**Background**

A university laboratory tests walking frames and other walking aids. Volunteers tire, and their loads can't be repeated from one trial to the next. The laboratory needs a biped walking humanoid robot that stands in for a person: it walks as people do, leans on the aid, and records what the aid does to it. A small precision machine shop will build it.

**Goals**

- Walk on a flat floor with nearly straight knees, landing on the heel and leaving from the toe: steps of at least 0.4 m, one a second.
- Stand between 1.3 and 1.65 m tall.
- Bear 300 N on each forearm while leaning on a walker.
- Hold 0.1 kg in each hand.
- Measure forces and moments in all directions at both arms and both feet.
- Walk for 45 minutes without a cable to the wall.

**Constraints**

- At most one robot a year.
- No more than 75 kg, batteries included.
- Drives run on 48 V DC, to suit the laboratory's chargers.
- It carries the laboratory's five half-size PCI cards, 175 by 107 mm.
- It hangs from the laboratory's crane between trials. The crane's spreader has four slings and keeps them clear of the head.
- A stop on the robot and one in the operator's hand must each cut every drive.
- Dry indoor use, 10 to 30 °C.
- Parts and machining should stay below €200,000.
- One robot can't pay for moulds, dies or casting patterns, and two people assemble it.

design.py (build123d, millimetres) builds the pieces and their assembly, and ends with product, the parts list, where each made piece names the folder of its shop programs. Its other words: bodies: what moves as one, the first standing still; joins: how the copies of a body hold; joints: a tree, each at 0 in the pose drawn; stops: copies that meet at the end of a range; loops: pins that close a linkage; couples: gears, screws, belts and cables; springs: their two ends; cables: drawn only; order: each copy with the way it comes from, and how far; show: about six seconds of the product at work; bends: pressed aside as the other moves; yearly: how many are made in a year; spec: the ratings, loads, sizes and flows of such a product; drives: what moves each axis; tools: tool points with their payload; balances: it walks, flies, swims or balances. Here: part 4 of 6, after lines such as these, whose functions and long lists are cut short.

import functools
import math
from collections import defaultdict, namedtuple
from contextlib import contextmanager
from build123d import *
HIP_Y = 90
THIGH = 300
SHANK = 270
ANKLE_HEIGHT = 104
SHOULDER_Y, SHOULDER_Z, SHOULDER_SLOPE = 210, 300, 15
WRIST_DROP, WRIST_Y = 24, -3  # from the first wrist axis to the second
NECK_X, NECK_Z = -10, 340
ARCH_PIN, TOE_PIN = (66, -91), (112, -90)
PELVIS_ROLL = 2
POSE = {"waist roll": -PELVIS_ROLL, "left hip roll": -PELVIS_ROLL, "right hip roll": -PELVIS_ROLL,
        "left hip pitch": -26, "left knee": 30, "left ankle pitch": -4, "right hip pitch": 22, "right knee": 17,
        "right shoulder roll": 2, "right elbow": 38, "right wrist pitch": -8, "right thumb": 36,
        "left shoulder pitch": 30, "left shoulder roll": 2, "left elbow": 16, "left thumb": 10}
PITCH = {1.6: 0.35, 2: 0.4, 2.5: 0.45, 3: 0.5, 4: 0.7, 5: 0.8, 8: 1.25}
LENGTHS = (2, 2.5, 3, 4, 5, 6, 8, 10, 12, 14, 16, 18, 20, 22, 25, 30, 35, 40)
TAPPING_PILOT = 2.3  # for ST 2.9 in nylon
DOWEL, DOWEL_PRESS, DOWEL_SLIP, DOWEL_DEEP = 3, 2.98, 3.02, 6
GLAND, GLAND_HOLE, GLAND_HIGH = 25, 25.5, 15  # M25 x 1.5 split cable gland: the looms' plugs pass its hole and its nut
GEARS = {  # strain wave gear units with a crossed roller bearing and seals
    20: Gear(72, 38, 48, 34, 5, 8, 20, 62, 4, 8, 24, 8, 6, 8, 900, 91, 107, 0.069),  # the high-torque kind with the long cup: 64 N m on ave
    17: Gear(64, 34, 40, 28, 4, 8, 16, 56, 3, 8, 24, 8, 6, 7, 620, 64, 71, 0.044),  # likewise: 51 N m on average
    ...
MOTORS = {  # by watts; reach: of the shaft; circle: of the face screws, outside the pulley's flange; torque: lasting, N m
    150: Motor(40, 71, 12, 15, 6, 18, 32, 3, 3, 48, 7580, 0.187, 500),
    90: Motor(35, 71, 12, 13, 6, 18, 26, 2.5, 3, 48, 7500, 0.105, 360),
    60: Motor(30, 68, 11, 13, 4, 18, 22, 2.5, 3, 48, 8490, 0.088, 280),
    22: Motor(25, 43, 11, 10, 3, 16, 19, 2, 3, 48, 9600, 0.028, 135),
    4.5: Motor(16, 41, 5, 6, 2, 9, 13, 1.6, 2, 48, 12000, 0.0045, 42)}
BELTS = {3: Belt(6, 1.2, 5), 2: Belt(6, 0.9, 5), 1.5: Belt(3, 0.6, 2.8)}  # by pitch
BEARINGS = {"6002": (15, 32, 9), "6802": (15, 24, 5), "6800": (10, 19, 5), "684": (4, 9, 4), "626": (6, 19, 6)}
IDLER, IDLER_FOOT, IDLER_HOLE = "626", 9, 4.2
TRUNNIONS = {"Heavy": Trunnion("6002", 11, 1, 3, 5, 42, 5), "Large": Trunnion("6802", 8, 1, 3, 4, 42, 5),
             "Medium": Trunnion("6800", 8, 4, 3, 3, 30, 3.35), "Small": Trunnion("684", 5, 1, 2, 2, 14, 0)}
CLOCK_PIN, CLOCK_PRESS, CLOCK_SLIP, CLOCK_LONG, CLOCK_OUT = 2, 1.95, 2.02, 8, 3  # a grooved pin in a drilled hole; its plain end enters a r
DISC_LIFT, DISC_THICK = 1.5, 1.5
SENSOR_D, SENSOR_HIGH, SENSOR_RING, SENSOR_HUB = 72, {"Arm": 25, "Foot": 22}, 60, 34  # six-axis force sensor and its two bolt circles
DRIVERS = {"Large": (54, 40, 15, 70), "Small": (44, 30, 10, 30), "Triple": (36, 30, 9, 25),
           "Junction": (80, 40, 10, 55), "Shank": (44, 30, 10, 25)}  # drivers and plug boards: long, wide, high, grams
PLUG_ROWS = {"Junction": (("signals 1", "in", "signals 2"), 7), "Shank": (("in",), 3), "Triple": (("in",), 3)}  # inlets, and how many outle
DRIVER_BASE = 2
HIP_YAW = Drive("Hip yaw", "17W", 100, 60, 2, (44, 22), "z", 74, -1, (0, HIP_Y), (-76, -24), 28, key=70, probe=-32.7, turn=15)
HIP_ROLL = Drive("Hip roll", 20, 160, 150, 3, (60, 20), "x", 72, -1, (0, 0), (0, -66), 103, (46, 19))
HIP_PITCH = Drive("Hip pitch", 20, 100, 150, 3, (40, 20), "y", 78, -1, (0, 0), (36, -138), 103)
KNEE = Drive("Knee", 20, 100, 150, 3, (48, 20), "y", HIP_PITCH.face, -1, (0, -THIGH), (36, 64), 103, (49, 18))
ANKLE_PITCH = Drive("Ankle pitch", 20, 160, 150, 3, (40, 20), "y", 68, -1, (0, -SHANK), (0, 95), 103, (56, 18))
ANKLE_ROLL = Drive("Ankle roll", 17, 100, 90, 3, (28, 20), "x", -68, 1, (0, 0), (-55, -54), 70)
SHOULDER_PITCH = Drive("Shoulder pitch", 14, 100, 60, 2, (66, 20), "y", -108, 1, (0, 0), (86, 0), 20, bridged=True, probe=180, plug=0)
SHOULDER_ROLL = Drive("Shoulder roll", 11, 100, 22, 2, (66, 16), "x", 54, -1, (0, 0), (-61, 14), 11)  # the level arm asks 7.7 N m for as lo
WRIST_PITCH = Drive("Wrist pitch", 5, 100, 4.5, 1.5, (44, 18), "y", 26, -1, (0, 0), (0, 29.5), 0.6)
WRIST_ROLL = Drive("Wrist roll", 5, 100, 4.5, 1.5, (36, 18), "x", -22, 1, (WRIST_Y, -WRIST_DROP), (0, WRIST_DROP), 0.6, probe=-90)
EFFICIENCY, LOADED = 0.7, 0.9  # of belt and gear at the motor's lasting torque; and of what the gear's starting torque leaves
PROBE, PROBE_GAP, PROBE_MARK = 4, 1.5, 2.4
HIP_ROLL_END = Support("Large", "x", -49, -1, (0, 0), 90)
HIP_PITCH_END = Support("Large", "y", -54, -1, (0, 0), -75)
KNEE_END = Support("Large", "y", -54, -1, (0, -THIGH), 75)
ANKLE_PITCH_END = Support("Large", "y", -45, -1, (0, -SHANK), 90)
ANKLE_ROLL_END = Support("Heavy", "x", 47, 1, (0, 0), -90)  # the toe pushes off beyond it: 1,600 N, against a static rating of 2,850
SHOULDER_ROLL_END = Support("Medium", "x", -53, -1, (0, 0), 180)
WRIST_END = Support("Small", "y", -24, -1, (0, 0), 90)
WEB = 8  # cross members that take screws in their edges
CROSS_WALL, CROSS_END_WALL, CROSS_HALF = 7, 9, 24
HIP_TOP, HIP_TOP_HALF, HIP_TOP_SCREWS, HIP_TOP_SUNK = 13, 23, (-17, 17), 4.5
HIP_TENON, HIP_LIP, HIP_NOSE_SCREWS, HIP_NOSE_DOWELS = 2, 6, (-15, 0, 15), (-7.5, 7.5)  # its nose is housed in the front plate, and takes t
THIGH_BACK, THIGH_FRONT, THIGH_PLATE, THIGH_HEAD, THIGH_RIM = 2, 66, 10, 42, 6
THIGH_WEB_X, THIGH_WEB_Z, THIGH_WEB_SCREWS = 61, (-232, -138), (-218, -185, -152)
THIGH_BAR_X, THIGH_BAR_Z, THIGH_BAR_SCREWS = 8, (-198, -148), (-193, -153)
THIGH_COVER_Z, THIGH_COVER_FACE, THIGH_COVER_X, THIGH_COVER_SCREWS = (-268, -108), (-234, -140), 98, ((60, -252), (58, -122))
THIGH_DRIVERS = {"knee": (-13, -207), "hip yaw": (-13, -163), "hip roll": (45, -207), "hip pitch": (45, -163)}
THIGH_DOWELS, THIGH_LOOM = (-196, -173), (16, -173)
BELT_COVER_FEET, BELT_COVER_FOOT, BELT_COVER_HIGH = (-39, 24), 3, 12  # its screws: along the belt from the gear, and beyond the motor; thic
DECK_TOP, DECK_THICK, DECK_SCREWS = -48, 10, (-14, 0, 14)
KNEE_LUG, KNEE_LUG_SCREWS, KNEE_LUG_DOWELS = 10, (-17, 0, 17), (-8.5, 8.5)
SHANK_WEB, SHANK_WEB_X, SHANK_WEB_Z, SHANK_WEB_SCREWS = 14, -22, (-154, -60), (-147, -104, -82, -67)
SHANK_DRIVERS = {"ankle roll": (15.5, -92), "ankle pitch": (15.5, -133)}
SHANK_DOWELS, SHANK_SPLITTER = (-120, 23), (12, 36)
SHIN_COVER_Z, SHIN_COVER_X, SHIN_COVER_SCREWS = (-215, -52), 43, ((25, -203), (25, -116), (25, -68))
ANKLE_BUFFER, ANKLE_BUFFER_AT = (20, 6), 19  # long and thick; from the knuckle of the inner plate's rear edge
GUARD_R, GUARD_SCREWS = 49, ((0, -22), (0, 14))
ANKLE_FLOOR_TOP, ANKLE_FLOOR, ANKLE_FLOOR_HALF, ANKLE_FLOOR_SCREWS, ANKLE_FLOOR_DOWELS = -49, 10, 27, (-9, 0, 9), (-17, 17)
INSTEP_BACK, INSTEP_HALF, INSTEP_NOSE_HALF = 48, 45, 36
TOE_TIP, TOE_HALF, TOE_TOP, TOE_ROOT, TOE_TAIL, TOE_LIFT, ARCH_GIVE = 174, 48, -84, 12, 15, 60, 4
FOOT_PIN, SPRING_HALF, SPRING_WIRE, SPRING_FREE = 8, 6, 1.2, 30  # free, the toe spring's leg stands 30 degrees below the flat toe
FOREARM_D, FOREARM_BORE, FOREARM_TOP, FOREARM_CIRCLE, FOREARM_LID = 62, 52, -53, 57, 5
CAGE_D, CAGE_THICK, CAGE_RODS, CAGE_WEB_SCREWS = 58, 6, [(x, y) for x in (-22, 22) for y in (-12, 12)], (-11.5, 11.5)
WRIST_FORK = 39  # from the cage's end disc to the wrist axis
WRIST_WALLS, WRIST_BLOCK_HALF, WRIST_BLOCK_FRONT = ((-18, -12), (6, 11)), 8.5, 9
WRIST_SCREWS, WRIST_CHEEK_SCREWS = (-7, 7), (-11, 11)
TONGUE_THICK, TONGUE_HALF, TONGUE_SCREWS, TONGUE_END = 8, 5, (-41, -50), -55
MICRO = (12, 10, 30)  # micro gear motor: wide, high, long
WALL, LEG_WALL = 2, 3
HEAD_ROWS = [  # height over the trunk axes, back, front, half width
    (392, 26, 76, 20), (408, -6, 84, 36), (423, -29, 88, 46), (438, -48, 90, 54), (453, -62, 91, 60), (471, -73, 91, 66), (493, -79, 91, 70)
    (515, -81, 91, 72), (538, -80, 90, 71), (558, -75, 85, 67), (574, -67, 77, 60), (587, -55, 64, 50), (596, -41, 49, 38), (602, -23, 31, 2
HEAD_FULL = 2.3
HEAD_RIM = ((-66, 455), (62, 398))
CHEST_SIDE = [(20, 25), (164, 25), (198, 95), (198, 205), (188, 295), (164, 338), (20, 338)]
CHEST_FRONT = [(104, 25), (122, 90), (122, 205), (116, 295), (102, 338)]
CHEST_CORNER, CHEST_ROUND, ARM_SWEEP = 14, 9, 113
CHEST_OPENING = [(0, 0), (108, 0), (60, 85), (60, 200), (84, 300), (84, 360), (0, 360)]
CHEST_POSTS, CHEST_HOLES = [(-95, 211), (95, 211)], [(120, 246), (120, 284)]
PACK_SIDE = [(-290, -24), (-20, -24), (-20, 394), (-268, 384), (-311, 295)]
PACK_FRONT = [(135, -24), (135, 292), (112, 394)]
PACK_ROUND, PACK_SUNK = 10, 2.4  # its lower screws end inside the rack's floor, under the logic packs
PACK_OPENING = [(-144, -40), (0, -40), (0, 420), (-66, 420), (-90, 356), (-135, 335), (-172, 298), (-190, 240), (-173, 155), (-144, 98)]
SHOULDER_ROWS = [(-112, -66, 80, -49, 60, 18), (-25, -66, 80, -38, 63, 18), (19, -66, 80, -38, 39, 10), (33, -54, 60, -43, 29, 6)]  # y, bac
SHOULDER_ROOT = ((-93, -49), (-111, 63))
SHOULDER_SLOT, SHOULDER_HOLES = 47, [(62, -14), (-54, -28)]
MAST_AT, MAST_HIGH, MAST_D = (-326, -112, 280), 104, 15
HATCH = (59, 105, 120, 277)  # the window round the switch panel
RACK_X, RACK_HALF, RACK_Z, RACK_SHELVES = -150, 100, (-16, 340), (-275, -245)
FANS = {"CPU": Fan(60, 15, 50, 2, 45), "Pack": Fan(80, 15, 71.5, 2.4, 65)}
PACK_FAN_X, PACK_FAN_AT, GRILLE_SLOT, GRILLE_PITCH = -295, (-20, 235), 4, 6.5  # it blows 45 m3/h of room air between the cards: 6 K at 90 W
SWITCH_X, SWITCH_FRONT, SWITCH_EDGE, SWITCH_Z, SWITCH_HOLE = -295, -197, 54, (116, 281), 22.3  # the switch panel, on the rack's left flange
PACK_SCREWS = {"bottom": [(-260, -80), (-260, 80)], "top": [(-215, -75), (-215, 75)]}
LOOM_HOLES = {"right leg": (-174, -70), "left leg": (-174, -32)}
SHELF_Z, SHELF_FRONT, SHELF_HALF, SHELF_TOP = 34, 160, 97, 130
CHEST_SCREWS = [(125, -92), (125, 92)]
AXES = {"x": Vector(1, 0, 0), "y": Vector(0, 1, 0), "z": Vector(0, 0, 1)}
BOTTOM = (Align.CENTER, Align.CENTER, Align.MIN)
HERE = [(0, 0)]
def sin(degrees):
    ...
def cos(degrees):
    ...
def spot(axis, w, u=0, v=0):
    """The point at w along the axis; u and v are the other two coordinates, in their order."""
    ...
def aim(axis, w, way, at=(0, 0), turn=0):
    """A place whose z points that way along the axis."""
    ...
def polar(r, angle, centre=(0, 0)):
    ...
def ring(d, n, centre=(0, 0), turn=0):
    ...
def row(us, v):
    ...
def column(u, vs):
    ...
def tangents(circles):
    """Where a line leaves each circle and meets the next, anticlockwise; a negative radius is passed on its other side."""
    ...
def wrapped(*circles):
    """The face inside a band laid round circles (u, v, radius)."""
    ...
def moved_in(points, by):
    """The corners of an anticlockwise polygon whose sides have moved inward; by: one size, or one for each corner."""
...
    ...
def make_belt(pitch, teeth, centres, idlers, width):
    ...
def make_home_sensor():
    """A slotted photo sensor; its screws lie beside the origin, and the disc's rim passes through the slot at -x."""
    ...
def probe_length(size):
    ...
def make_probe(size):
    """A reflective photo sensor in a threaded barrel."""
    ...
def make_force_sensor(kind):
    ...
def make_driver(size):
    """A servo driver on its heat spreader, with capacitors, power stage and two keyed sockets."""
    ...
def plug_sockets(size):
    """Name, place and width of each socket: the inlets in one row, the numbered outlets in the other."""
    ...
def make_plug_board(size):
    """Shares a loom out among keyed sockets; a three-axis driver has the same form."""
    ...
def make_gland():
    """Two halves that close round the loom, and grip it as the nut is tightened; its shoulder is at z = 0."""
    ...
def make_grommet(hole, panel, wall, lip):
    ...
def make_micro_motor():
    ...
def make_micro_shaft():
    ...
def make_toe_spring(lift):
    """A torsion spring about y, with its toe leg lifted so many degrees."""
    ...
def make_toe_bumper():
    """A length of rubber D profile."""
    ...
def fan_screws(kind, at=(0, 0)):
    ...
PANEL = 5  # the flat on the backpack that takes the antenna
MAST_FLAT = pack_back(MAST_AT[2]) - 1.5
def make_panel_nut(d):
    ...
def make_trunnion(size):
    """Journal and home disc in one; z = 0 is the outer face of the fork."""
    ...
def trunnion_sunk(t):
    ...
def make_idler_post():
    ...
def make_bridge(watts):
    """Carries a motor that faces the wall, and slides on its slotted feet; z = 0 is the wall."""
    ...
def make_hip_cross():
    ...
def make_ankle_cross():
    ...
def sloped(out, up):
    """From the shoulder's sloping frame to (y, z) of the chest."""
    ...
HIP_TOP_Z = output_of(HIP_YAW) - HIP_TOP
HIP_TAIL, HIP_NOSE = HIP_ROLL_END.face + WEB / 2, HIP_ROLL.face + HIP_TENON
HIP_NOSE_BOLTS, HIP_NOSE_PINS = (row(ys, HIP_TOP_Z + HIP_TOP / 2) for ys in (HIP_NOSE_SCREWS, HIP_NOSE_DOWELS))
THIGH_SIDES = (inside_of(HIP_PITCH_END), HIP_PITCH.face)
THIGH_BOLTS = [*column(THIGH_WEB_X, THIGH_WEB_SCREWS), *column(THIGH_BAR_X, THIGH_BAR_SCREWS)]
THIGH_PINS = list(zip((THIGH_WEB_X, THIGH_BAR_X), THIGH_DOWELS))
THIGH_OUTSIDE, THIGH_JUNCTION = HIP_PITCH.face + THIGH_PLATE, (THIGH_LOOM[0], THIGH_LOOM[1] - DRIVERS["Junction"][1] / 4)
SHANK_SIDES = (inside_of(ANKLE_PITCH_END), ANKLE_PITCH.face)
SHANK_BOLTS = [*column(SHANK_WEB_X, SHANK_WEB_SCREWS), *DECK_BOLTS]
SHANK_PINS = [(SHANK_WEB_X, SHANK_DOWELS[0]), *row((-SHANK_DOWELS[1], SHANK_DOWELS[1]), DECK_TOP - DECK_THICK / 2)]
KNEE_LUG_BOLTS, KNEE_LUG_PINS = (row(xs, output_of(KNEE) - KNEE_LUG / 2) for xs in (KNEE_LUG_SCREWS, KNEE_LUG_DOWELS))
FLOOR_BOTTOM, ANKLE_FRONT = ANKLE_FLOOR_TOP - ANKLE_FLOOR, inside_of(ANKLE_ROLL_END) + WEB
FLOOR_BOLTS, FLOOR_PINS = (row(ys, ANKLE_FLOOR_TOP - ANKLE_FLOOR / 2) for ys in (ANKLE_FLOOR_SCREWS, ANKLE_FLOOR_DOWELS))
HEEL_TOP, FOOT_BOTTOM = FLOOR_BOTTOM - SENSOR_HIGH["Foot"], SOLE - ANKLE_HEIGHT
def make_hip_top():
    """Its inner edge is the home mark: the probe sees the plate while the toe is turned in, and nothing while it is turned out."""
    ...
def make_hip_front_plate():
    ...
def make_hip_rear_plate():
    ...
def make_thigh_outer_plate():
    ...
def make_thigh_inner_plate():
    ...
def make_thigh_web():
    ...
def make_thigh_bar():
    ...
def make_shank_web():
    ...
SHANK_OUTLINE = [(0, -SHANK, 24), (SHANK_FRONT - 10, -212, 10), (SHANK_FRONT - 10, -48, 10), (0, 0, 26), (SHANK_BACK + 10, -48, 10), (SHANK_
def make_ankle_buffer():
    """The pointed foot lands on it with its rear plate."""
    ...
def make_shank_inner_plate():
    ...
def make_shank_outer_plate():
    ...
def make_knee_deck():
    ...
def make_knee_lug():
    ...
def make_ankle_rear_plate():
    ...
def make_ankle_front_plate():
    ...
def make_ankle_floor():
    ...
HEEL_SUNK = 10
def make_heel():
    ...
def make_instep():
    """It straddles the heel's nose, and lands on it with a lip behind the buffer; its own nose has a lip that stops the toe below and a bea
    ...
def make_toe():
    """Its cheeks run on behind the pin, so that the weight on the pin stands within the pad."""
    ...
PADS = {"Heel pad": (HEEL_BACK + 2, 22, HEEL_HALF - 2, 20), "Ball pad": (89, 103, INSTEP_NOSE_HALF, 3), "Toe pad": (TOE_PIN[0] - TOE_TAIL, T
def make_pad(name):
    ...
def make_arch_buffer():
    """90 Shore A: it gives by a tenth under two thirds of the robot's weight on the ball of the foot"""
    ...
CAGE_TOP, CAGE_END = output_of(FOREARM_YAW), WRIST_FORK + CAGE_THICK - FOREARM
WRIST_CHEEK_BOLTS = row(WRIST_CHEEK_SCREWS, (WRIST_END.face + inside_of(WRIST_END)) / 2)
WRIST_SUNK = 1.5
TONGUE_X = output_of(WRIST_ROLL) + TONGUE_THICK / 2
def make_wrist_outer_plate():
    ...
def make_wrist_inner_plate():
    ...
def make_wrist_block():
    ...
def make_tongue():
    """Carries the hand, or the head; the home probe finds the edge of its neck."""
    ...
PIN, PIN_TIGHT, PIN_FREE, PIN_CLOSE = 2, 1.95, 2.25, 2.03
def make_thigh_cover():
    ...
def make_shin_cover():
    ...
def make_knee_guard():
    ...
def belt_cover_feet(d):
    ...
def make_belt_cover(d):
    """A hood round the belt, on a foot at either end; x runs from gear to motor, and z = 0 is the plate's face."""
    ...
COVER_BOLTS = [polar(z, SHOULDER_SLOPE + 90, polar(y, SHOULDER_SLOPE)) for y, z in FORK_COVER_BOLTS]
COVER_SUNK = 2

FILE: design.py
def make_shoulder_cover():
    """A saddle over the fork, upright, about the shoulder's centre; open below, at the root, and where the arm swings."""
    def lofted(wall):
        rows = [Wire.make_polygon([(x, y - wall * (k in (0, len(SHOULDER_ROWS) - 1)), z) for x, z in moved_in(
            [(back, low - 2 * wall), (front, low - 2 * wall), (front, top - bevel), (front - bevel, top), (back + bevel, top), (back, top - bevel)], wall * (1 + 0.5 * (k > 1)))])
            for k, (y, back, front, low, top, bevel) in enumerate(SHOULDER_ROWS)]
        return Solid.make_loft(rows, True)
    (y0, z0), (y1, z1), (_, back, front, *_) = *SHOULDER_ROOT, SHOULDER_ROWS[0]
    with BuildPart() as cover:
        add(lofted(0))
        add(lofted(WALL), mode=Mode.SUBTRACT)
        pocket("x", -100, 100, polygon([(-140, z0 - 1), (y0, z0 - 1), (y1, z1 + 1), (-140, z1 + 1)]))
        pocket("z", -60, 80, box(-SHOULDER_SLOT, SHOULDER_SLOT, -62, 60, 16))
        for face, wall, way in ((front, wall_of(SHOULDER_ROLL), -1), (back, SHOULDER_ROLL_END.face, 1)):
            pad("x", face + way, wall, *[disc(9, p) for p in COVER_BOLTS])
            cleared("x", face, way, COVER_BOLTS, 3, abs(face - wall), COVER_SUNK)
        drilled("y", SHOULDER_ROWS[-1][0] + 1, -1, SHOULDER_HOLES, 3.4, 16)
    return cover.part


CHEST_X, CHEST_BOTTOM, CHEST_BOSS = max(p[0] for p in CHEST_SIDE), CHEST_SIDE[0][1], 8


def arm_sweeps():
    for s in (1, -1):
        y, z = sloped(SHOULDER_PITCH.face - 17, 0)
        with Locations(Plane((0, s * y, z), z_dir=(0, s * cos(SHOULDER_SLOPE), sin(SHOULDER_SLOPE)))):
            Cylinder(ARM_SWEEP, 135, align=BOTTOM, mode=Mode.SUBTRACT)


def make_chest_cover():
    core = faceted(CHEST_SIDE, CHEST_FRONT, CHEST_ROUND, CHEST_CORNER)
    with BuildPart() as cover:
        add(softened(core, CHEST_ROUND))
        add(softened(core, CHEST_ROUND - WALL), mode=Mode.SUBTRACT)
        pocket("y", -200, 200, polygon(CHEST_OPENING, 0))
        arm_sweeps()
        drilled("y", -200, 1, CHEST_HOLES, 3.4, 400)
        pad("x", CHEST_X - 1.5, CHEST_X - CHEST_BOSS, *[disc(13, p) for p in CHEST_POSTS])
        cleared("x", CHEST_X, -1, CHEST_POSTS, 5, CHEST_BOSS, 5)
        pad("z", CHEST_BOTTOM + 1, SHELF_Z, *[disc(10, p) for p in CHEST_SCREWS])
        cleared("z", CHEST_BOTTOM, 1, CHEST_SCREWS, 3, SHELF_Z - CHEST_BOTTOM, SHELF_Z - CHEST_BOTTOM - 5)
    return cover.part


def pack_top(x):
    (x1, z1), (x0, z0) = PACK_SIDE[2:4]
    return z0 + (z1 - z0) * (x - x0) / (x1 - x0)


PACK_BOTTOM = PACK_SIDE[0][1]


def make_backpack_cover():
    core = faceted(PACK_SIDE, PACK_FRONT, PACK_ROUND)
    roof = pack_top(PACK_SCREWS["top"][0][0])
    (y0, y1, z0, z1), (y, z), half = HATCH, PACK_FAN_AT, FANS["Pack"].side / 2
    duct = half - 2
    slots = [(GRILLE_PITCH * k, math.sqrt((duct - GRILLE_SLOT) ** 2 - (GRILLE_PITCH * k) ** 2)) for k in range(-5, 6)]
    with BuildPart() as collar:
        pad("x", SWITCH_X - 0.5, -330, box(y0 - WALL, y1 + WALL, z0 - WALL, z1 + WALL, 12 + WALL))
        pad("x", PACK_FAN_X, -330, box(y - half, y + half, z - half, z + half, 4) - disc(2 * duct, PACK_FAN_AT))  # the fan's seat and duct
    with BuildPart() as cover:
        add(softened(core, PACK_ROUND))
        add(softened(core, PACK_ROUND - WALL) - collar.part, mode=Mode.SUBTRACT)
        pocket("x", SWITCH_X, -330, box(*HATCH, 12))
        pocket("y", -200, 200, polygon([(*p, 60 if 5 < k < 9 else 0) for k, p in enumerate(PACK_OPENING)]))
        pocket("z", 360, 420, box(-98, 0, -70, 70, 12))  # over the rear eyes
        pocket("z", PACK_BOTTOM - 1, PACK_BOTTOM + 5, *[box(x - 18, -100, y - 17, y + 17, 12) for x, y in LOOM_HOLES.values()])
        pocket("z", PACK_BOTTOM - 1, PACK_BOTTOM + 5, box(RACK_X - 2, -100, -RACK_HALF, RACK_HALF, 4))  # the yoke passes as the trunk leans back
        pad("z", PACK_BOTTOM + 1, RACK_Z[0], *[disc(13, p) for p in PACK_SCREWS["bottom"]])
        cleared("z", PACK_BOTTOM, 1, PACK_SCREWS["bottom"], 3, RACK_Z[0] - PACK_BOTTOM, PACK_SUNK)
        pad("z", roof - 1, RACK_Z[1], *[disc(13, p) for p in PACK_SCREWS["top"]])
        cleared("z", roof + 1, -1, PACK_SCREWS["top"], 3, roof + 1 - RACK_Z[1], roof + 1 - RACK_Z[1] - 5)
        pad("x", MAST_FLAT, MAST_FLAT + PANEL + 1, disc(20, MAST_AT[1:]))
        drilled("x", MAST_FLAT, 1, [MAST_AT[1:]], 8.3, PANEL + 1)
        pocket("x", -320, -280, *[box(-80, -10, z, z + 4, 1.9) for z in range(90, 170, 12)])  # vents
        pocket("x", -320, PACK_FAN_X, *[wrapped((y - long, z + up, GRILLE_SLOT / 2), (y + long, z + up, GRILLE_SLOT / 2)) for up, long in slots])  # the fan's grille
        drilled("x", PACK_FAN_X, -1, fan_screws("Pack", PACK_FAN_AT), TAPPING_PILOT, 8)
    return cover.part


NECK_ROLL_Z = NECK_Z + FOREARM_TOP - CAGE_TOP + CAGE_THICK + WRIST_FORK
HEAD_POST_X = NECK_X + WRIST_Y - TONGUE_HALF
HEAD_BOLTS = column(TONGUE_X, [NECK_ROLL_Z + WRIST_DROP - z for z in TONGUE_SCREWS])
HEAD_POST = 7

def make_head():
    def lofted(wall):
        rows = []
        for k, (z, back, front, half) in enumerate(HEAD_ROWS):
            below, above = HEAD_ROWS[max(k - 1, 0)], HEAD_ROWS[min(k + 1, len(HEAD_ROWS) - 1)]
            lean = math.degrees(math.atan2(below[3] - above[3], above[0] - below[0]))
            a, b, full = (front - back) / 2 - wall * cos(lean), half - wall * cos(lean), lambda t: math.copysign(abs(t) ** (2 / HEAD_FULL), t)
            points = [((front + back) / 2 + a * full(round(cos(t), 9)), b * full(round(sin(t), 9)), z - wall * sin(lean) - (wall if k == 0 else 0)) for t in range(0, 360, 30)]
            rows.append(Wire([Edge.make_spline(points, periodic=True, parameters=list(range(13)))]))
        return Solid.make_loft(rows)
    (x0, z0), (x1, z1) = HEAD_RIM
    low, inner = HEAD_BOLTS[0][1] - 7, lofted(WALL)
    with BuildPart() as post:
        pad("x", HEAD_POST_X - HEAD_POST, HEAD_POST_X, polygon([(TONGUE_X - 8, low), (TONGUE_X + 8, low), (TONGUE_X + 16, 610), (TONGUE_X - 16, 610)]))
        cleared("x", HEAD_POST_X, -1, HEAD_BOLTS, 3, HEAD_POST)
    with BuildPart() as head:
        add(lofted(0))
        add(inner - post.part, mode=Mode.SUBTRACT)
        pocket("y", -100, 100, polygon([(-100, 380), (100, 380), (100, z1), (x1, z1), (x0, z0), (-100, z0 + 15)]))
        drilled("x", -100, 1, HEAD_BOLTS, 6.5, 40)  # for the driver
    return head.part


# ================================================================ links, and the order in which they are built up
X, Y, Z = AXES.values()
GREY, LIGHT, DARK, WHITE, IVORY, BLACK = "#8b8d84 aluminium", "aluminium", "#55575a aluminium", "white paint", "#ecead8 plastic", "black plastic"
BOARD = "#143a2a plastic"
ALLOY, TURNING_ALLOY, SHEET_ALLOY, STAINLESS, NYLON = "aluminium 7075-T6", "aluminium 6061-T6", "aluminium 5052-H32", "stainless steel 303", "PA12"
pieces, shapes, places, bodies = {}, {}, defaultdict(list), defaultdict(list)
joints, couples, loops, drives, joins, order = [], [], [], [], [], [[]]
links, sockets = {}, {}


def numbers(v):
    return [round(c, 4) for c in v]


class Frame:
    """On the right side (side = -1) all that is given in it is mirrored in Y."""

    def __init__(self, body, place, side=1):
        self.body, self.place, self.side = body, place, side

    def point(self, *p):
        x, y, z = Vector(*p)
        return (self.place * Pos(x, self.side * y, z)).position

    def way(self, *v):
        return self.point(*v) - self.place.position

    def locate(self, at, mirror_plane=("y", 0)):
        """Where a piece goes; on the right it is turned over about its own plane of symmetry."""
        if self.side < 0:
            at = at * Pos(spot(mirror_plane[0], 2 * mirror_plane[1]))
        plane, flip = Plane(at), lambda axis: -1 if self.side < 0 and mirror_plane[0] == axis else 1
        return Plane(self.point(plane.origin), self.way(plane.x_dir) * flip("x"), self.way(plane.z_dir) * flip("z")).location

    def at(self, place, body=None):
        return Frame(body or self.body, self.locate(place), self.side)

    def hinge(self, name, origin, axis, span=None, angle=None, **more):
        """The frame of the next link; span is its range from upright standing."""
        angle, axis = POSE.get(name, 0) if angle is None else angle, Vector(axis)
        joints.append({"name": name, "type": "hinge", "on": self.body, "moves": name, "at": numbers(self.point(origin)), "axis": numbers(self.way(axis) * self.side),
                       **({"range": [round(end - angle, 2) for end in span]} if span else {}), **more})
        links[name] = self.at(Pos(Vector(origin)) * Rot(*(axis * angle)), name)
        return links[name]


def made(name, maker, *args, finish=GREY, material=ALLOY, **more):
    pieces.setdefault(name, {"folder": name.lower().replace(" ", "_"), "material": material, "finish": finish, **more})
    shapes.setdefault(name, functools.cache(functools.partial(maker, *args)))
    return name


def handed(frame, name, maker, **more):
    """A piece that has a left and a right form."""
    return made(f"Left {name}", maker, **more) if frame.side > 0 else made(f"Right {name}", lambda: mirrored(shapes[f"Left {name}"]()), **more)


def bought(name, sold_as, maker, *args, **more):
    pieces.setdefault(name, {"bought": sold_as, **more})
    shapes.setdefault(name, functools.partial(maker, *args))
    return name


def female(m, depth, starts, way):
    return [{"male": False, "d": m, "pitch": PITCH[m], "from": numbers(p), "to": numbers(Vector(p) + way * depth)} for p in starts]


def copy(piece, frame, at=Location(), sym=("y", 0)):
    places[piece].append(frame.locate(at, sym))
    bodies[frame.body].append(f"{piece}-{len(places[piece])}")
    return bodies[frame.body][-1]


def step(copies, frame, way=None, travel=60, **more):
    order[-1].append({"put": list(copies), **({"from": numbers(frame.way(way).normalized()), "travel": travel} if way and order[-1] else {}), **more})


def put(piece, frame, way=None, travel=60, at=Location(), sym=("y", 0)):
    step([name := copy(piece, frame, at, sym)], frame, way, travel)
    return name


@contextmanager
def group(name, frame, way, travel=80, first=None):
    """What is built aside; first: a move that frees it, before it can leave that way."""
    order.append([])
    yield
    steps = order.pop()
    order[-1].append({"group": name, "steps": steps})
    if first:
        step([f"@{name}"], frame, path=[numbers(frame.way(first)), numbers(frame.way(way * travel))])
    else:
        step([f"@{name}"], frame, way, travel)


def screws(frame, axis, w, way, points, m, grip, thread=None, button=False, sunk=0):
    """Screws whose heads bear at w and that run that way, through `grip` and into `thread`."""
    length = max(n for n in LENGTHS if n <= grip + (thread or thread_depth(m) - 1.4 * PITCH[m]) + 1e-6)
    name, norm, maker = ("Button screw", "ISO7380", make_button_screw) if button else ("Cap screw", "ISO4762", make_cap_screw)
    piece = bought(f"{name} M{m}x{length}", f"{norm} M{m}x{length}", maker, m, length, finish="blackened steel")
    step([copy(piece, frame, aim(axis, w, -way, p)) for p in points], frame, AXES[axis] * -way, length + sunk + 2)


def tapping_screws(frame, axis, w, way, points, length):
    piece = bought(f"Tapping screw 2.9x{length}", f"TAPPING 2.9x{length}", make_tapping_screw, length, finish="blackened steel")
    step([copy(piece, frame, aim(axis, w, -way, p)) for p in points], frame, AXES[axis] * -way, length + 2)


def dowel(d, length):
    return bought(f"Dowel {d}x{length}", f"dowel pin {d}x{length}, hardened and ground, ISO 8734", make_dowel, d, length, finish="steel")


def knurled_pin(length, band, headed=False):
    return bought(f"{'Headed' if headed else 'Knurled'} pin {PIN}x{length}", f"knurled pin for plastics {PIN}x{length}{', round head' * headed}, stainless", make_knurled_pin, length, band, headed, finish="steel", material=STAINLESS)


def dowels(frame, axis, w, way, points, wall, into):
    """Dowels that pass a wall, flush with its face at w, and are pressed into the last copy of these pieces."""
    length = (wall + DOWEL_DEEP) // 2 * 2
    pins = [copy(dowel(DOWEL, length), frame, aim(axis, w, way, p)) for p in points]
    step(pins, frame, AXES[axis] * -way, length + 2)
    joins.extend([pin, f"{piece}-{len(places[piece])}", "press"] for pin, piece in zip(pins, into * len(pins)))


def socket(name, frame, *point):
    sockets[name] = frame.body, frame.point(*point)


def gland(frame, axis, w, way, at, wall):
    """A cable gland on the face at w, with its nut behind the wall."""
    thread = {"d": GLAND, "pitch": 1.5, "from": [0, 0, 0]}
    put(bought("Cable gland", "split cable gland M25x1.5, for plugged cables of 10 to 14 mm", make_gland, finish=BLACK, material="PA6", threads=[{"male": True, **thread, "to": [0, 0, -13]}]), frame, AXES[axis] * way, 15, aim(axis, w, way, at))
    put(bought("Gland nut", "lock nut M25x1.5", make_panel_nut, GLAND, material="brass C360", threads=[{"male": False, **thread, "to": [0, 0, 4]}]), frame, AXES[axis] * -way, 15, aim(axis, w - way * wall, -way, at))


def grommet(hole, panel, wall, lip):
    return bought(f"Grommet {hole}", f"rubber grommet for a {hole} hole in a {panel} mm panel", make_grommet, hole, panel, wall, lip, material="rubber", finish="black rubber")


def pulley(frame, at, pitch, teeth, bore, flanged, way):
    """A timing pulley, and its set screw on the shaft's flat."""
    (m, length), r, kind = set_screw_of(pitch, teeth, bore), pulley_r(pitch, teeth), "Motor pulley" if flanged else "Pulley"
    piece = bought(f"{kind} {pitch}GT {teeth}T bore {bore}", f"timing pulley {pitch}GT, {teeth} teeth, bore {bore}{', flanged' * flanged}", make_pulley, pitch, teeth, bore, flanged,
                   material=TURNING_ALLOY, finish=LIGHT, threads=female(m, r - bore / 2, [(r, 0, 0)], -X))
    name = put(piece, frame, way, 12, at)
    screw = bought(f"Set screw M{m}x{length}", f"ISO4026 M{m}x{length}", make_set_screw, m, length, finish="blackened steel")
    return name, lambda: put(screw, frame, Plane(at).x_dir, r + 1, at * aim("x", flat_of(bore) + length, 1))


def belt(name, frame, at, pitch, teeth, centres, idlers=None, width=None):
    length, width = belt_length(pitch, teeth, centres, idlers), width or BELTS[pitch].width
    piece = bought(f"{name} belt", f"timing belt {pitch}GT, {round(length / pitch)} teeth, {width} wide", make_belt, pitch, teeth, centres, idlers, width, material="rubber", finish="black rubber")
    step([name := copy(piece, frame, at)], frame, in_place="wound")  # an endless belt, laid on the motor's pulley and run onto the other
    return name


UNITS = {"Large": ("Large driver", "servo driver 20 to 75 V, 30 A peak", make_driver), "Small": ("Small driver", "servo driver 20 to 75 V, 15 A peak", make_driver),
         "Triple": ("Triple driver", "three-axis servo driver 10 to 75 V, 3 A peak, a keyed socket for each motor", make_plug_board),
         "Junction": ("Junction board", "fused plug board, 48 V 60 A peak, seven keyed outlets of up to 15 A", make_plug_board),
         "Shank": ("Shank board", "plug board, 48 V 30 A peak, three keyed outlets", make_plug_board)}


def driver(name, frame, size, axis, w, way, at, thread, turn=0):
    """A servo driver or a plug board, with its sockets."""
    (long, wide, high, grams), place = DRIVERS[size], aim(axis, w, way, at, turn)
    put(bought(*UNITS[size], size, finish=BOARD, grams=grams), frame, AXES[axis] * way, 20, place, ("x", 0))
    screws(frame, axis, w + way * DRIVER_BASE, -way, driver_screws(size, at, turn), 3, DRIVER_BASE, thread)
    for end, p, *_ in plug_sockets(size) if size in PLUG_ROWS else [(end, (s * (long / 4 - 4), 4.5 - wide / 2)) for end, s in (("in", -1), ("out", 1))]:
        socket(f"{name} {end}", frame, (place * Pos(*p, high)).position)


def force_sensor(side, kind, frame, z, newtons, finish):
    high = SENSOR_HIGH[kind]
    threads = female(4, thread_depth(4), [(*p, high) for p in ring(SENSOR_RING, 4) if kind == "Foot"], -Z) + female(4, thread_depth(4), [(*p, 0) for p in ring(SENSOR_HUB, 4)], Z)
    socket(f"{side} {kind.lower()} force sensor", frame, -SENSOR_D / 2, 0, z + high / 2)
    put(bought(f"{kind} force sensor", f"six-axis force and torque sensor, {SENSOR_D} x {high}, {newtons} N", make_force_sensor, kind, finish=finish, grams=260, threads=threads), frame, -Z, 20, Pos(0, 0, z))


class Joint:
    """A driven axis: motor, belt and strain wave gear, and the bearing on the far side of its fork."""

    def __init__(self, name, parent, d, span, end=None, sense=1, reverse=False, zero=0):
        """reverse: motor and gear case ride on the link that moves, and the flange is on the parent."""
        self.name, self.d, self.end, self.sense = name, d, end, -sense if reverse else sense
        self.g, self.m, self.way = GEARS[d.gear], MOTORS[d.watts], AXES[d.axis] * d.way
        self.link = parent.at(Rot(*(AXES[d.axis] * zero))).hinge(name, spot(d.axis, 0, *d.centre), AXES[d.axis] * sense, span)
        self.fixed, self.driven = (self.link, parent) if reverse else (parent, self.link)
        self.wave, self.rotor = (self.fixed.at(Location(), f"{name} {part}") for part in ("wave generator", "motor"))
        self.belt_w = wall_of(d) - d.way * (BELTS[d.pitch].lift + BELTS[d.pitch].width / 2)
        self.keys, self.large = (bearing_angle(d) + d.key, bearing_angle(d) + d.key % 180), None

    def gear(self, wall, sunk=0):
        """The gear goes on the link that it drives."""
        d, g = self.d, self.g
        sold, size = f"strain wave gear unit, size {d.gear}, {d.ratio}:1, {g.torque} N m peak, with seal and crossed roller bearing for {g.tilt} N m of tilt", f"{d.gear} {d.ratio}"
        case = bought(f"Gear case {size}", sold, make_gear_case, d.gear, finish="steel", grams=round(0.72 * g.grams), threads=female(g.case_m, g.thread, [(*p, 0) for p in ring(g.case_circle, g.case_n)], Z))
        cup = bought(f"Flexspline {size}", sold, make_flexspline, d.gear, finish="steel", grams=round(0.17 * g.grams), threads=female(g.out_m, g.thread, [(*p, g.length) for p in ring(g.out_circle, g.out_n)], -Z))
        wave = bought(f"Wave generator {size}", sold, make_wave_generator, d.gear, finish="steel", grams=round(0.11 * g.grams))
        self.parts = [copy(case, self.fixed, aim(d.axis, d.face, d.way, d.centre, bearing_angle(d) + d.turn)), copy(cup, self.driven, aim(d.axis, d.face, d.way)),
                      copy(wave, self.wave, aim(d.axis, d.face, d.way, d.centre, self.keys[0]))]
        step(self.parts, self.driven, -self.way, 20)
        screws(self.driven, d.axis, output_of(d) + d.way * wall, -d.way, output_screws(d), g.out_m, wall, g.thread - 0.5, sunk=sunk)

    def case(self):
        d, g = self.d, self.g
        screws(self.fixed, d.axis, wall_of(d) + d.way * g.sunk, d.way, case_screws(d), g.case_m, g.plate - g.sunk, g.thread - 0.5, sunk=g.sunk)
        if d.probe is not None:
            long = probe_length(d.gear)
            probe = bought(f"Home probe {d.gear}", f"reflective photo sensor 5 V, M4 barrel, {long} long", make_probe, d.gear, finish="nickel", material="brass C360",
                           threads=[{"male": True, "d": PROBE, "pitch": PITCH[PROBE], "from": [0, 0, 0], "to": [0, 0, -long]}])
            put(probe, self.fixed, -self.way, long + 2, aim(d.axis, wall_of(d), -d.way, probe_at(d)))
            socket(f"{self.name} home", self.fixed, spot(d.axis, wall_of(d) - 2.4 * d.way, *probe_at(d)))

    def pulley(self):
        d = self.d
        self.large, lock = pulley(self.wave, aim(d.axis, self.belt_w, d.way, d.centre, self.keys[0]), d.pitch, d.teeth[0], self.g.shaft, False, -self.way)
        lock()

    def motor(self, w, way, wall, travel=0):
        d, m = self.d, self.m
        side, turn = d.plug is not None, d.plug or 0
        sold, kind = f"DC servo motor {d.watts} W {m.volts} V, {m.d} mm, with encoder{', socket at the side' * side}", f"{d.watts} W{' side plug' * side}"
        case = bought(f"Motor {kind}", sold, make_motor_case, d.watts, d.plug, finish="black paint", grams=round(0.78 * m.grams),
                      threads=female(m.m, motor_thread(m), [(*p, 0) for p in ring(m.circle, m.n, turn=turn)], Z))
        rotor = bought(f"Rotor {kind}", sold, make_motor_rotor, d.watts, finish="steel", grams=round(0.22 * m.grams))
        self.motor_parts = [copy(case, self.fixed, aim(d.axis, w, way, motor_at(d), bearing_angle(d) + turn)), copy(rotor, self.rotor, aim(d.axis, w, way, motor_at(d), self.keys[1]))]
        step(self.motor_parts, self.fixed, AXES[d.axis] * way, travel or m.reach + 2)
        if d.bridged:
            self.motor_screws(w, way, wall)
        self.small, lock = pulley(self.rotor, aim(d.axis, self.belt_w, way, motor_at(d), self.keys[1]), d.pitch, d.teeth[1], m.shaft, True, AXES[d.axis] * -way)
        lock()
        socket(f"{self.name} motor", self.fixed, spot(d.axis, w + way * (m.length + m.encoder * (1 - side / 2)), *polar(0.425 * m.d * side, bearing_angle(d) + turn, motor_at(d))))

    def motor_screws(self, w, way, wall):
        screws(self.fixed, self.d.axis, w - way * wall, way, motor_screws(self.d), self.m.m, wall, motor_thread(self.m) - 0.5)

    def drive(self, travel=0):
        """Pulleys, motor, idlers and belt; the screws in the slots are tightened last, with the belt taut."""
        d, fixed, wall = self.d, self.fixed, wall_of(self.d)
        if not self.large:
            self.pulley()
        if d.bridged:
            gap, deck, m = bridge_sizes(d.watts)
            with group(f"{self.name} motor", fixed, -self.way, 30):
                put(made(f"Motor bridge {round(d.watts)}", make_bridge, d.watts, finish=LIGHT), fixed, at=aim(d.axis, wall, -d.way, motor_at(d), bearing_angle(d)))
                self.motor(wall - d.way * (gap + deck), -d.way, deck)
        else:
            self.motor(d.face, d.way, self.g.plate, travel)
        if d.idlers:  # the belt turns each idler's outer ring, which is drawn in one with the inner
            lift, width = BELTS[d.pitch].lift, BEARINGS[IDLER][2]
            step([copy(made("Idler post", make_idler_post, finish="steel", material=STAINLESS), fixed, aim(d.axis, wall, -d.way, p)) for p in idlers_of(d)], fixed, -self.way, 15)
            step([copy(bought("Idler", f"BEARING {IDLER}", make_bearing, IDLER, "whole", finish="blackened steel"), fixed, aim(d.axis, wall - d.way * lift, -d.way, p)) for p in idlers_of(d)], fixed, -self.way, 10)
            screws(fixed, d.axis, wall - d.way * (lift + width), d.way, idlers_of(d), 4, lift + width, self.g.plate, button=True)
        band = belt(d.kind, fixed, aim(d.axis, self.belt_w, d.way, d.centre, bearing_angle(d)), d.pitch, d.teeth, centres_of(d), d.idlers)
        if d.bridged:
            screws(fixed, d.axis, wall - d.way * (gap + deck), d.way, bridge_feet(d), m, gap + deck, self.g.plate)
        else:
            self.motor_screws(d.face, d.way, self.g.plate)
        fixed.hinge(self.wave.body, spot(d.axis, self.belt_w, *d.centre), AXES[d.axis] * self.sense)
        fixed.hinge(self.rotor.body, spot(d.axis, self.belt_w, *motor_at(d)), AXES[d.axis] * self.sense)
        couples.append({"follows": self.wave.body, "drive": self.name, "ratio": -d.ratio, "between": [self.parts[2], self.parts[1]], "unit": True})
        couples.append({"follows": self.rotor.body, "drive": self.wave.body, "between": [self.small, self.large], "belt": band})
        total, friction = d.ratio * d.teeth[0] / d.teeth[1], self.g.start * (4 / 3 if d.ratio < 100 else 1) * d.teeth[1] / d.teeth[0]
        lasting = total * min(self.m.torque * EFFICIENCY, (self.m.torque - friction) * LOADED)
        drives.append({"joint": self.name, "by": self.motor_parts, "rated": round(min(lasting, 0.8 * d.peak), 2), "peak": d.peak, "speed": round(0.9 * 6 * self.m.rpm / total), "brake": False})

    def support(self, carrier, wall=CROSS_END_WALL):
        """Bearing, trunnion and home sensor; carrier: the piece that takes the trunnion."""
        s, fixed, link = self.end, self.fixed, self.driven
        t, out = TRUNNIONS[s.size], AXES[s.axis] * s.way
        if t.pin:
            grooved = bought("Grooved pin", f"half-length grooved pin {CLOCK_PIN}x{CLOCK_LONG}, ISO 8745", make_knurled_pin, CLOCK_LONG, (CLOCK_LONG / 2, CLOCK_LONG - 0.5), False, finish="steel")
            pin = put(grooved, link, out, 25, aim(s.axis, journal_wall(s) + s.way * (CLOCK_OUT - t.socket), -s.way, polar(t.pin, s.sensor)))
            joins.append([pin, f"{carrier}-{len(places[carrier])}", "press"])
        rings = [bought(f"Bearing {t.bearing} {which} ring", f"BEARING {t.bearing}", make_bearing, t.bearing, which) for which in ("outer", "inner")]
        step([copy(rings[0], fixed, aim(s.axis, s.face, -s.way, s.centre)), copy(rings[1], link, aim(s.axis, s.face, -s.way))], fixed, out, 10)
        put(made(f"{s.size} trunnion", make_trunnion, s.size, finish="steel", material=STAINLESS), link, out, 20, aim(s.axis, s.face, s.way, turn=s.sensor))
        head = DISC_LIFT + DISC_THICK - trunnion_sunk(t)
        screws(link, s.axis, s.face + s.way * head, -s.way, HERE, t.m, head + t.plate + t.gap + t.socket, wall - t.socket + 1)
        sensor = bought("Home sensor", "slotted photo sensor 5 V", make_home_sensor, finish=BLACK, grams=2)
        put(sensor, fixed, spot(s.axis, 0, *polar(1, s.sensor)), 6, aim(s.axis, s.face, s.way, sensor_at(s), s.sensor))
        screws(fixed, s.axis, s.face + 2 * s.way, -s.way, sensor_screws(s), 2, 2, 4)
        socket(f"{self.name} home", fixed, spot(s.axis, s.face + s.way, *polar(2.5, s.sensor, sensor_at(s))))


def ankle_drop(side):
    hip, knee = POSE[f"{side} hip pitch"], POSE[f"{side} knee"]
    return THIGH * cos(hip) + SHANK * cos(hip + knee) - (1 if side == "left" else -1) * HIP_Y * sin(PELVIS_ROLL)


HIP_Z = ankle_drop("left") + ANKLE_HEIGHT
TOE_FALL = HIP_Z - ankle_drop("right") - (ANKLE_HEIGHT + TOE_PIN[1])
HEEL_LIFT = math.degrees(math.asin(TOE_FALL / math.hypot(*TOE_PIN)) + math.atan2(TOE_PIN[1], TOE_PIN[0]))
POSE.update({"right toe": HEEL_LIFT, "right ankle pitch": HEEL_LIFT - POSE["right hip pitch"] - POSE["right knee"]})
stops, springs, bends = [], [], []


def hindfoot(side, ankle):
    """Floor of the ankle fork, force sensor and heel."""
    put(made("Ankle floor", make_ankle_floor), ankle)
    force_sensor(side, "Foot", ankle, HEEL_TOP, 1600, BLACK)
    screws(ankle, "z", ANKLE_FLOOR_TOP - 4.2, -1, ring(SENSOR_RING, 4), 4, ANKLE_FLOOR - 4.2)
    heel = put(made("Heel", make_heel, finish=LIGHT), ankle, -Z, 20)
    screws(ankle, "z", FOOT_BOTTOM + HEEL_SUNK, 1, ring(SENSOR_HUB, 4), 4, HEEL_TOP - FOOT_BOTTOM - HEEL_SUNK, sunk=HEEL_SUNK)
    return heel


def forefoot(side, ankle, heel):
    """The sprung arch and the toe."""
    raised = {f"{side} knee": 40} if f"{side} toe" in POSE else {f"{side} hip pitch": -30}
    arch = ankle.hinge(f"{side} arch", spot("y", 0, *ARCH_PIN), -Y, (0, ARCH_GIVE)).at(Pos(-spot("y", 0, *ARCH_PIN)))
    toe = arch.hinge(f"{side} toe", spot("y", 0, *TOE_PIN), -Y, (0, TOE_LIFT), after=raised).at(Pos(-spot("y", 0, *TOE_PIN)))
    lift, rubber = POSE.get(f"{side} toe", 0), dict(material="rubber", finish="black rubber")
    with group(f"{side} instep", arch, X, 50):
        instep = put(made("Instep", make_instep, finish=LIGHT), arch)
        buffer = put(made("Arch buffer", make_arch_buffer, **rubber), arch, -Z, 30)
    pin = put(dowel(FOOT_PIN, 2 * INSTEP_HALF), arch, Y, 95, aim("y", -INSTEP_HALF, 1, ARCH_PIN))
    spring = bought(f"{side.title()} toe spring", f"torsion spring, wire {SPRING_WIRE}, 9 coils, legs {90 + SPRING_FREE} degrees apart when free", make_toe_spring, lift, material="spring steel", finish="steel")
    plate = put(made("Toe", make_toe, finish=LIGHT), toe, X, 40)
    coil = put(spring, arch, polar(1, 30 + lift)[0] * X + polar(1, 30 + lift)[1] * Z, 40, Pos(spot("y", 0, *TOE_PIN)))
    toe_pin = put(dowel(FOOT_PIN, 90), toe, Y, 100, aim("y", -45, 1, TOE_PIN))
    bumper = put(bought("Toe bumper", "rubber D profile 19 x 12, cut to 96", make_toe_bumper, **rubber), toe, X, 10)
    pads = [put(made(name, make_pad, name, **rubber), frame, -Z, 10) for name, frame in zip(PADS, (ankle, arch, toe))]
    joins.extend([[buffer, instep, "glue"], [pin, instep, "press"], [toe_pin, plate, "press"], [bumper, plate, "glue"], *[[a, b, "glue"] for a, b in zip(pads, (heel, instep, plate))]])
    stops.extend([*[{"joint": f"{side} arch", "at": end, "between": [instep, heel]} for end in (0, ARCH_GIVE)],
                  *[{"joint": f"{side} toe", "at": round(end - lift, 2), "between": [plate, instep]} for end in (0, TOE_LIFT)]])
    bends.append([buffer, heel])
    r = TOE_TOP - TOE_PIN[1] + SPRING_WIRE / 2
    springs.append({"copy": coil, "from": [arch.body, numbers(arch.point(TOE_PIN[0] - r, SPRING_HALF - 1, TOE_PIN[1] + 17))], "to": [toe.body, numbers(toe.point(TOE_PIN[0] + 28, 1 - SPRING_HALF, TOE_PIN[1] + r))]})

def leg(side, pelvis):
    # The ranges are those that each joint gives by itself. From upright standing the controller stops sooner, where other links meet: hip yaw at 66
    # (its motor), hip roll at 19 inward (the waist's motor), hip pitch at -89 (the pelvis), the knee at 144 (the ankle on the pelvis), ankle pitch at 57
    # (the foot on its buffer)
    yaw = Joint(f"{side} hip yaw", pelvis, HIP_YAW, (-25, 97))
    yoke = yaw.link
    roll = Joint(f"{side} hip roll", yoke, HIP_ROLL, (-22, 22), HIP_ROLL_END, pelvis.side)
    hip = Joint(f"{side} hip pitch", roll.link, HIP_PITCH, (-98, 100), HIP_PITCH_END, reverse=True)
    thigh = hip.link
    knee = Joint(f"{side} knee", thigh, KNEE, (-50, 160), KNEE_END)
    shin = knee.link
    pitch = Joint(f"{side} ankle pitch", shin, ANKLE_PITCH, (-33, 118), ANKLE_PITCH_END)
    tilt = Joint(f"{side} ankle roll", pitch.link, ANKLE_ROLL, (-25, 40), ANKLE_ROLL_END, -1, reverse=True)
    ankle = tilt.link
    thigh_middle, shank_middle = ("y", sum(THIGH_SIDES) / 2), ("y", sum(SHANK_SIDES) / 2)
    with group(f"{side} leg", pelvis, -Z, 120):
        put(made("Hip cross", make_hip_cross), roll.link, sym=("z", 0))
        hip.gear(CROSS_WALL)
        roll.gear(CROSS_WALL)
        put(made("Hip front plate", make_hip_front_plate, finish=DARK), yoke, X, 30)
        roll.case()
        with group(f"{side} hip top", yoke, Z, 30, first=X * -(HIP_TENON + 1)):
            put(made("Hip top", make_hip_top, finish=DARK), yoke)
            yaw.gear(HIP_TOP - HIP_TOP_SUNK, HIP_TOP_SUNK)
        dowels(yoke, "x", wall_of(HIP_ROLL), -1, HIP_NOSE_PINS, wall_of(HIP_ROLL) - HIP_NOSE, ["Hip top"])
        screws(yoke, "x", wall_of(HIP_ROLL), -1, HIP_NOSE_BOLTS, 5, wall_of(HIP_ROLL) - HIP_NOSE)
        put(made("Hip rear plate", make_hip_rear_plate, finish=DARK), yoke, -X, 30)
        dowels(yoke, "z", HIP_TOP_Z + HIP_TOP, -1, [(HIP_TAIL, 0)], HIP_TOP, ["Hip rear plate"])
        screws(yoke, "z", HIP_TOP_Z + HIP_TOP - HIP_TOP_SUNK, -1, column(HIP_TAIL, HIP_TOP_SCREWS), 4, HIP_TOP - HIP_TOP_SUNK, sunk=HIP_TOP_SUNK)
        roll.support("Hip cross")
        roll.drive()
        put(handed(thigh, "thigh outer plate", make_thigh_outer_plate), thigh, Y, 30)
        hip.case()
        hip.drive()
        with group(f"{side} thigh web", thigh, -Y, 130):
            put(made("Thigh web", make_thigh_web), thigh, sym=thigh_middle)
            driver(f"{side} thigh", thigh, "Junction", "x", THIGH_WEB_X - WEB / 2, -1, THIGH_JUNCTION, 6)
        with group(f"{side} thigh bar", thigh, -Y, 130):
            put(made("Thigh bar", make_thigh_bar), thigh, sym=thigh_middle)
            gland(thigh, "x", THIGH_BAR_X - WEB / 2, -1, THIGH_LOOM, WEB)
        dowels(thigh, "y", THIGH_OUTSIDE, -1, THIGH_PINS, THIGH_PLATE, ["Thigh web", "Thigh bar"])
        screws(thigh, "y", THIGH_OUTSIDE, -1, THIGH_BOLTS, 4, THIGH_PLATE, button=True)
        with group(f"{side} lower leg", thigh, -Y, 40):
            put(made("Ankle cross", make_ankle_cross), pitch.link, sym=("z", 0))
            pitch.gear(CROSS_WALL)
            tilt.gear(CROSS_WALL)
            put(handed(ankle, "ankle rear plate", make_ankle_rear_plate), ankle, -X, 30)
            tilt.case()
            tilt.drive()
            put(made("Ankle front plate", make_ankle_front_plate), ankle, X, 30)
            tilt.support("Ankle cross")
            with group(f"{side} foot", ankle, -Z, 60):
                heel = hindfoot(side, ankle)
            for x, way, wall in ((wall_of(ANKLE_ROLL), 1, GEARS[ANKLE_ROLL.gear].plate), (ANKLE_FRONT, -1, WEB)):
                dowels(ankle, "x", x, way, FLOOR_PINS, wall, ["Ankle floor"])
                screws(ankle, "x", x, way, FLOOR_BOLTS, 4, wall, button=True)
            forefoot(side, ankle, heel)
            put(handed(shin, "shank outer plate", make_shank_outer_plate), shin, Y, 30)
            pitch.case()
            pitch.drive()
            with group(f"{side} shank web", shin, -Y, 110):
                put(made("Shank web", make_shank_web), shin, sym=shank_middle)
                for name, p in SHANK_DRIVERS.items():
                    driver(f"{side} {name}", shin, "Large", "x", SHANK_WEB_X - WEB / 2 + SHANK_WEB, 1, p, 6)
            with group(f"{side} knee block", shin, Z, 30):
                put(lug := handed(shin, "knee lug", make_knee_lug), shin)
                knee.gear(KNEE_LUG)
                put(made("Knee deck", make_knee_deck), shin, -Z, 20, sym=("x", 0))
                dowels(shin, "z", DECK_TOP - DECK_THICK, 1, KNEE_LUG_PINS, DECK_THICK, [lug])
                screws(shin, "z", DECK_TOP - DECK_THICK + 5.2, 1, KNEE_LUG_BOLTS, 5, DECK_THICK - 5.2, sunk=5.2)
                driver(f"{side} shank", shin, "Shank", "z", DECK_TOP - DECK_THICK, -1, SHANK_SPLITTER, 6, 90)
                put(made("Knee guard", make_knee_guard, finish=BLACK, material=NYLON), shin, X, 60, sym=("y", (GUARD_SCREWS[0][1] + GUARD_SCREWS[1][1]) / 2))
                screws(shin, "z", DECK_TOP + 3, -1, GUARD_SCREWS, 3, 3, 7)
            dowels(shin, "y", wall_of(ANKLE_PITCH), -1, SHANK_PINS, GEARS[ANKLE_PITCH.gear].plate, ["Shank web", "Knee deck", "Knee deck"])
            screws(shin, "y", wall_of(ANKLE_PITCH), -1, SHANK_BOLTS, 4, GEARS[ANKLE_PITCH.gear].plate, button=True)
            put(inner := handed(shin, "shank inner plate", make_shank_inner_plate), shin, -Y, 30)
            dowels(shin, "y", ANKLE_PITCH_END.face, 1, SHANK_PINS, WEB, ["Shank web", "Knee deck", "Knee deck"])
            screws(shin, "y", ANKLE_PITCH_END.face + 2.5, 1, SHANK_BOLTS, 4, WEB - 2.5, button=True)
            pitch.support("Ankle cross")
            knuckle, _, out = tangents(SHANK_OUTLINE)[-1]
            edge = Plane(spot("y", SHANK_SIDES[0] - WEB / 2, *polar(ANKLE_BUFFER_AT + ANKLE_BUFFER[0] / 2, out + 90, knuckle)), Y, spot("y", 0, *polar(1, out)))
            joins.append([put(made("Ankle buffer", make_ankle_buffer, material="rubber", finish="black rubber"), shin, -X, 10, edge.location), f"{inner}-1", "glue"])
            put(made("Shin cover", make_shin_cover, finish=WHITE, material=NYLON), shin, X, 30, sym=shank_middle)
            tapping_screws(shin, "y", wall_of(ANKLE_PITCH), -1, SHIN_COVER_SCREWS, 13)
            tapping_screws(shin, "y", ANKLE_PITCH_END.face + 2.5, 1, SHIN_COVER_SCREWS, 13)
        knee.case()
        knee.drive()
        put(handed(thigh, "thigh inner plate", make_thigh_inner_plate), thigh, -Y, 30)
        dowels(thigh, "y", HIP_PITCH_END.face, 1, THIGH_PINS, WEB, ["Thigh web", "Thigh bar"])
        screws(thigh, "y", HIP_PITCH_END.face, 1, THIGH_BOLTS, 4, WEB, button=True)
        hip.support("Hip cross")
        knee.support(inner, WEB)
        for name, p in THIGH_DRIVERS.items():
            driver(f"{side} {name}", thigh, "Large", "x", THIGH_WEB_X + WEB / 2, 1, p, 6)
        put(made("Thigh cover", make_thigh_cover, finish=WHITE, material=NYLON), thigh, X, 40, sym=thigh_middle)
        tapping_screws(thigh, "y", THIGH_OUTSIDE, -1, THIGH_COVER_SCREWS, 16)
        tapping_screws(thigh, "y", HIP_PITCH_END.face, 1, THIGH_COVER_SCREWS, 16)
        for d in (HIP_PITCH, KNEE):
            put(made(f"{d.kind} belt cover", make_belt_cover, d, finish=BLACK, material=NYLON), thigh, Y, 20, aim("y", THIGH_OUTSIDE, 1, d.centre, bearing_angle(d)))
            screws(thigh, "y", THIGH_OUTSIDE + BELT_COVER_FOOT, -1, belt_cover_feet(d), 3, BELT_COVER_FOOT, 6, button=True)
    yaw.case()
    yaw.drive(travel=120)  # the motor comes up from behind the thigh


def gimbal(names, spans, end_disc):
    """The two small axes of wrist and neck, under a cage disc; gives the frame of the tongue."""
    fork = end_disc.at(Pos(0, 0, -CAGE_THICK - WRIST_FORK))
    first = Joint(names[0], fork, WRIST_PITCH, spans[0], WRIST_END)
    second = Joint(names[1], first.link, WRIST_ROLL, spans[1])
    with group(f"{names[0]} fork", fork, Y, 30):
        put(block := handed(fork, "wrist block", make_wrist_block, finish=LIGHT), first.link)
        first.gear(WRIST_WALLS[1][1] - WRIST_WALLS[1][0] - WRIST_SUNK, sunk=28)
        with group(f"{names[1]} output", first.link, X, 30):
            put(made("Tongue", make_tongue, finish=LIGHT), second.link)
            second.gear(TONGUE_THICK - 2.2)
        second.case()
        put(made("Wrist outer plate", make_wrist_outer_plate, finish=LIGHT), fork, Y, 20, sym=("x", 0))
        first.case()
        first.drive()
    screws(fork, "y", wall_of(WRIST_PITCH), -1, row(WRIST_SCREWS, WRIST_FORK + CAGE_THICK / 2), 2, GEARS[WRIST_PITCH.gear].plate)
    put(made("Wrist inner plate", make_wrist_inner_plate, finish=LIGHT), fork, -Y, 20, sym=("x", 0))
    screws(end_disc, "z", -2.2, -1, WRIST_CHEEK_BOLTS, 2, CAGE_THICK - 2.2)
    first.support(block, WRIST_WALLS[0][1] - WRIST_WALLS[0][0] - 1)
    second.drive()
    return second.link


def micro_motor(name, frame, shaft, at, shaft_at=None):
    sold = "micro gear motor 12 V, 250:1, with encoder"
    parts = [copy(bought("Finger motor", sold, make_micro_motor, finish="steel", grams=11), frame, at), copy(bought("Finger motor shaft", sold, make_micro_shaft, finish="steel", grams=1), shaft, shaft_at or at)]
    drives.append({"joint": name, "by": parts, "rated": 0.1, "peak": 0.2, "speed": 480, "brake": False})
    socket(f"{name} motor", frame, (at * Pos(0, 0, MICRO[2] - 1)).position - Y * (MICRO[1] / 2 - 1))
    step(parts, frame, Plane(at).z_dir, 12)
    return parts[1]
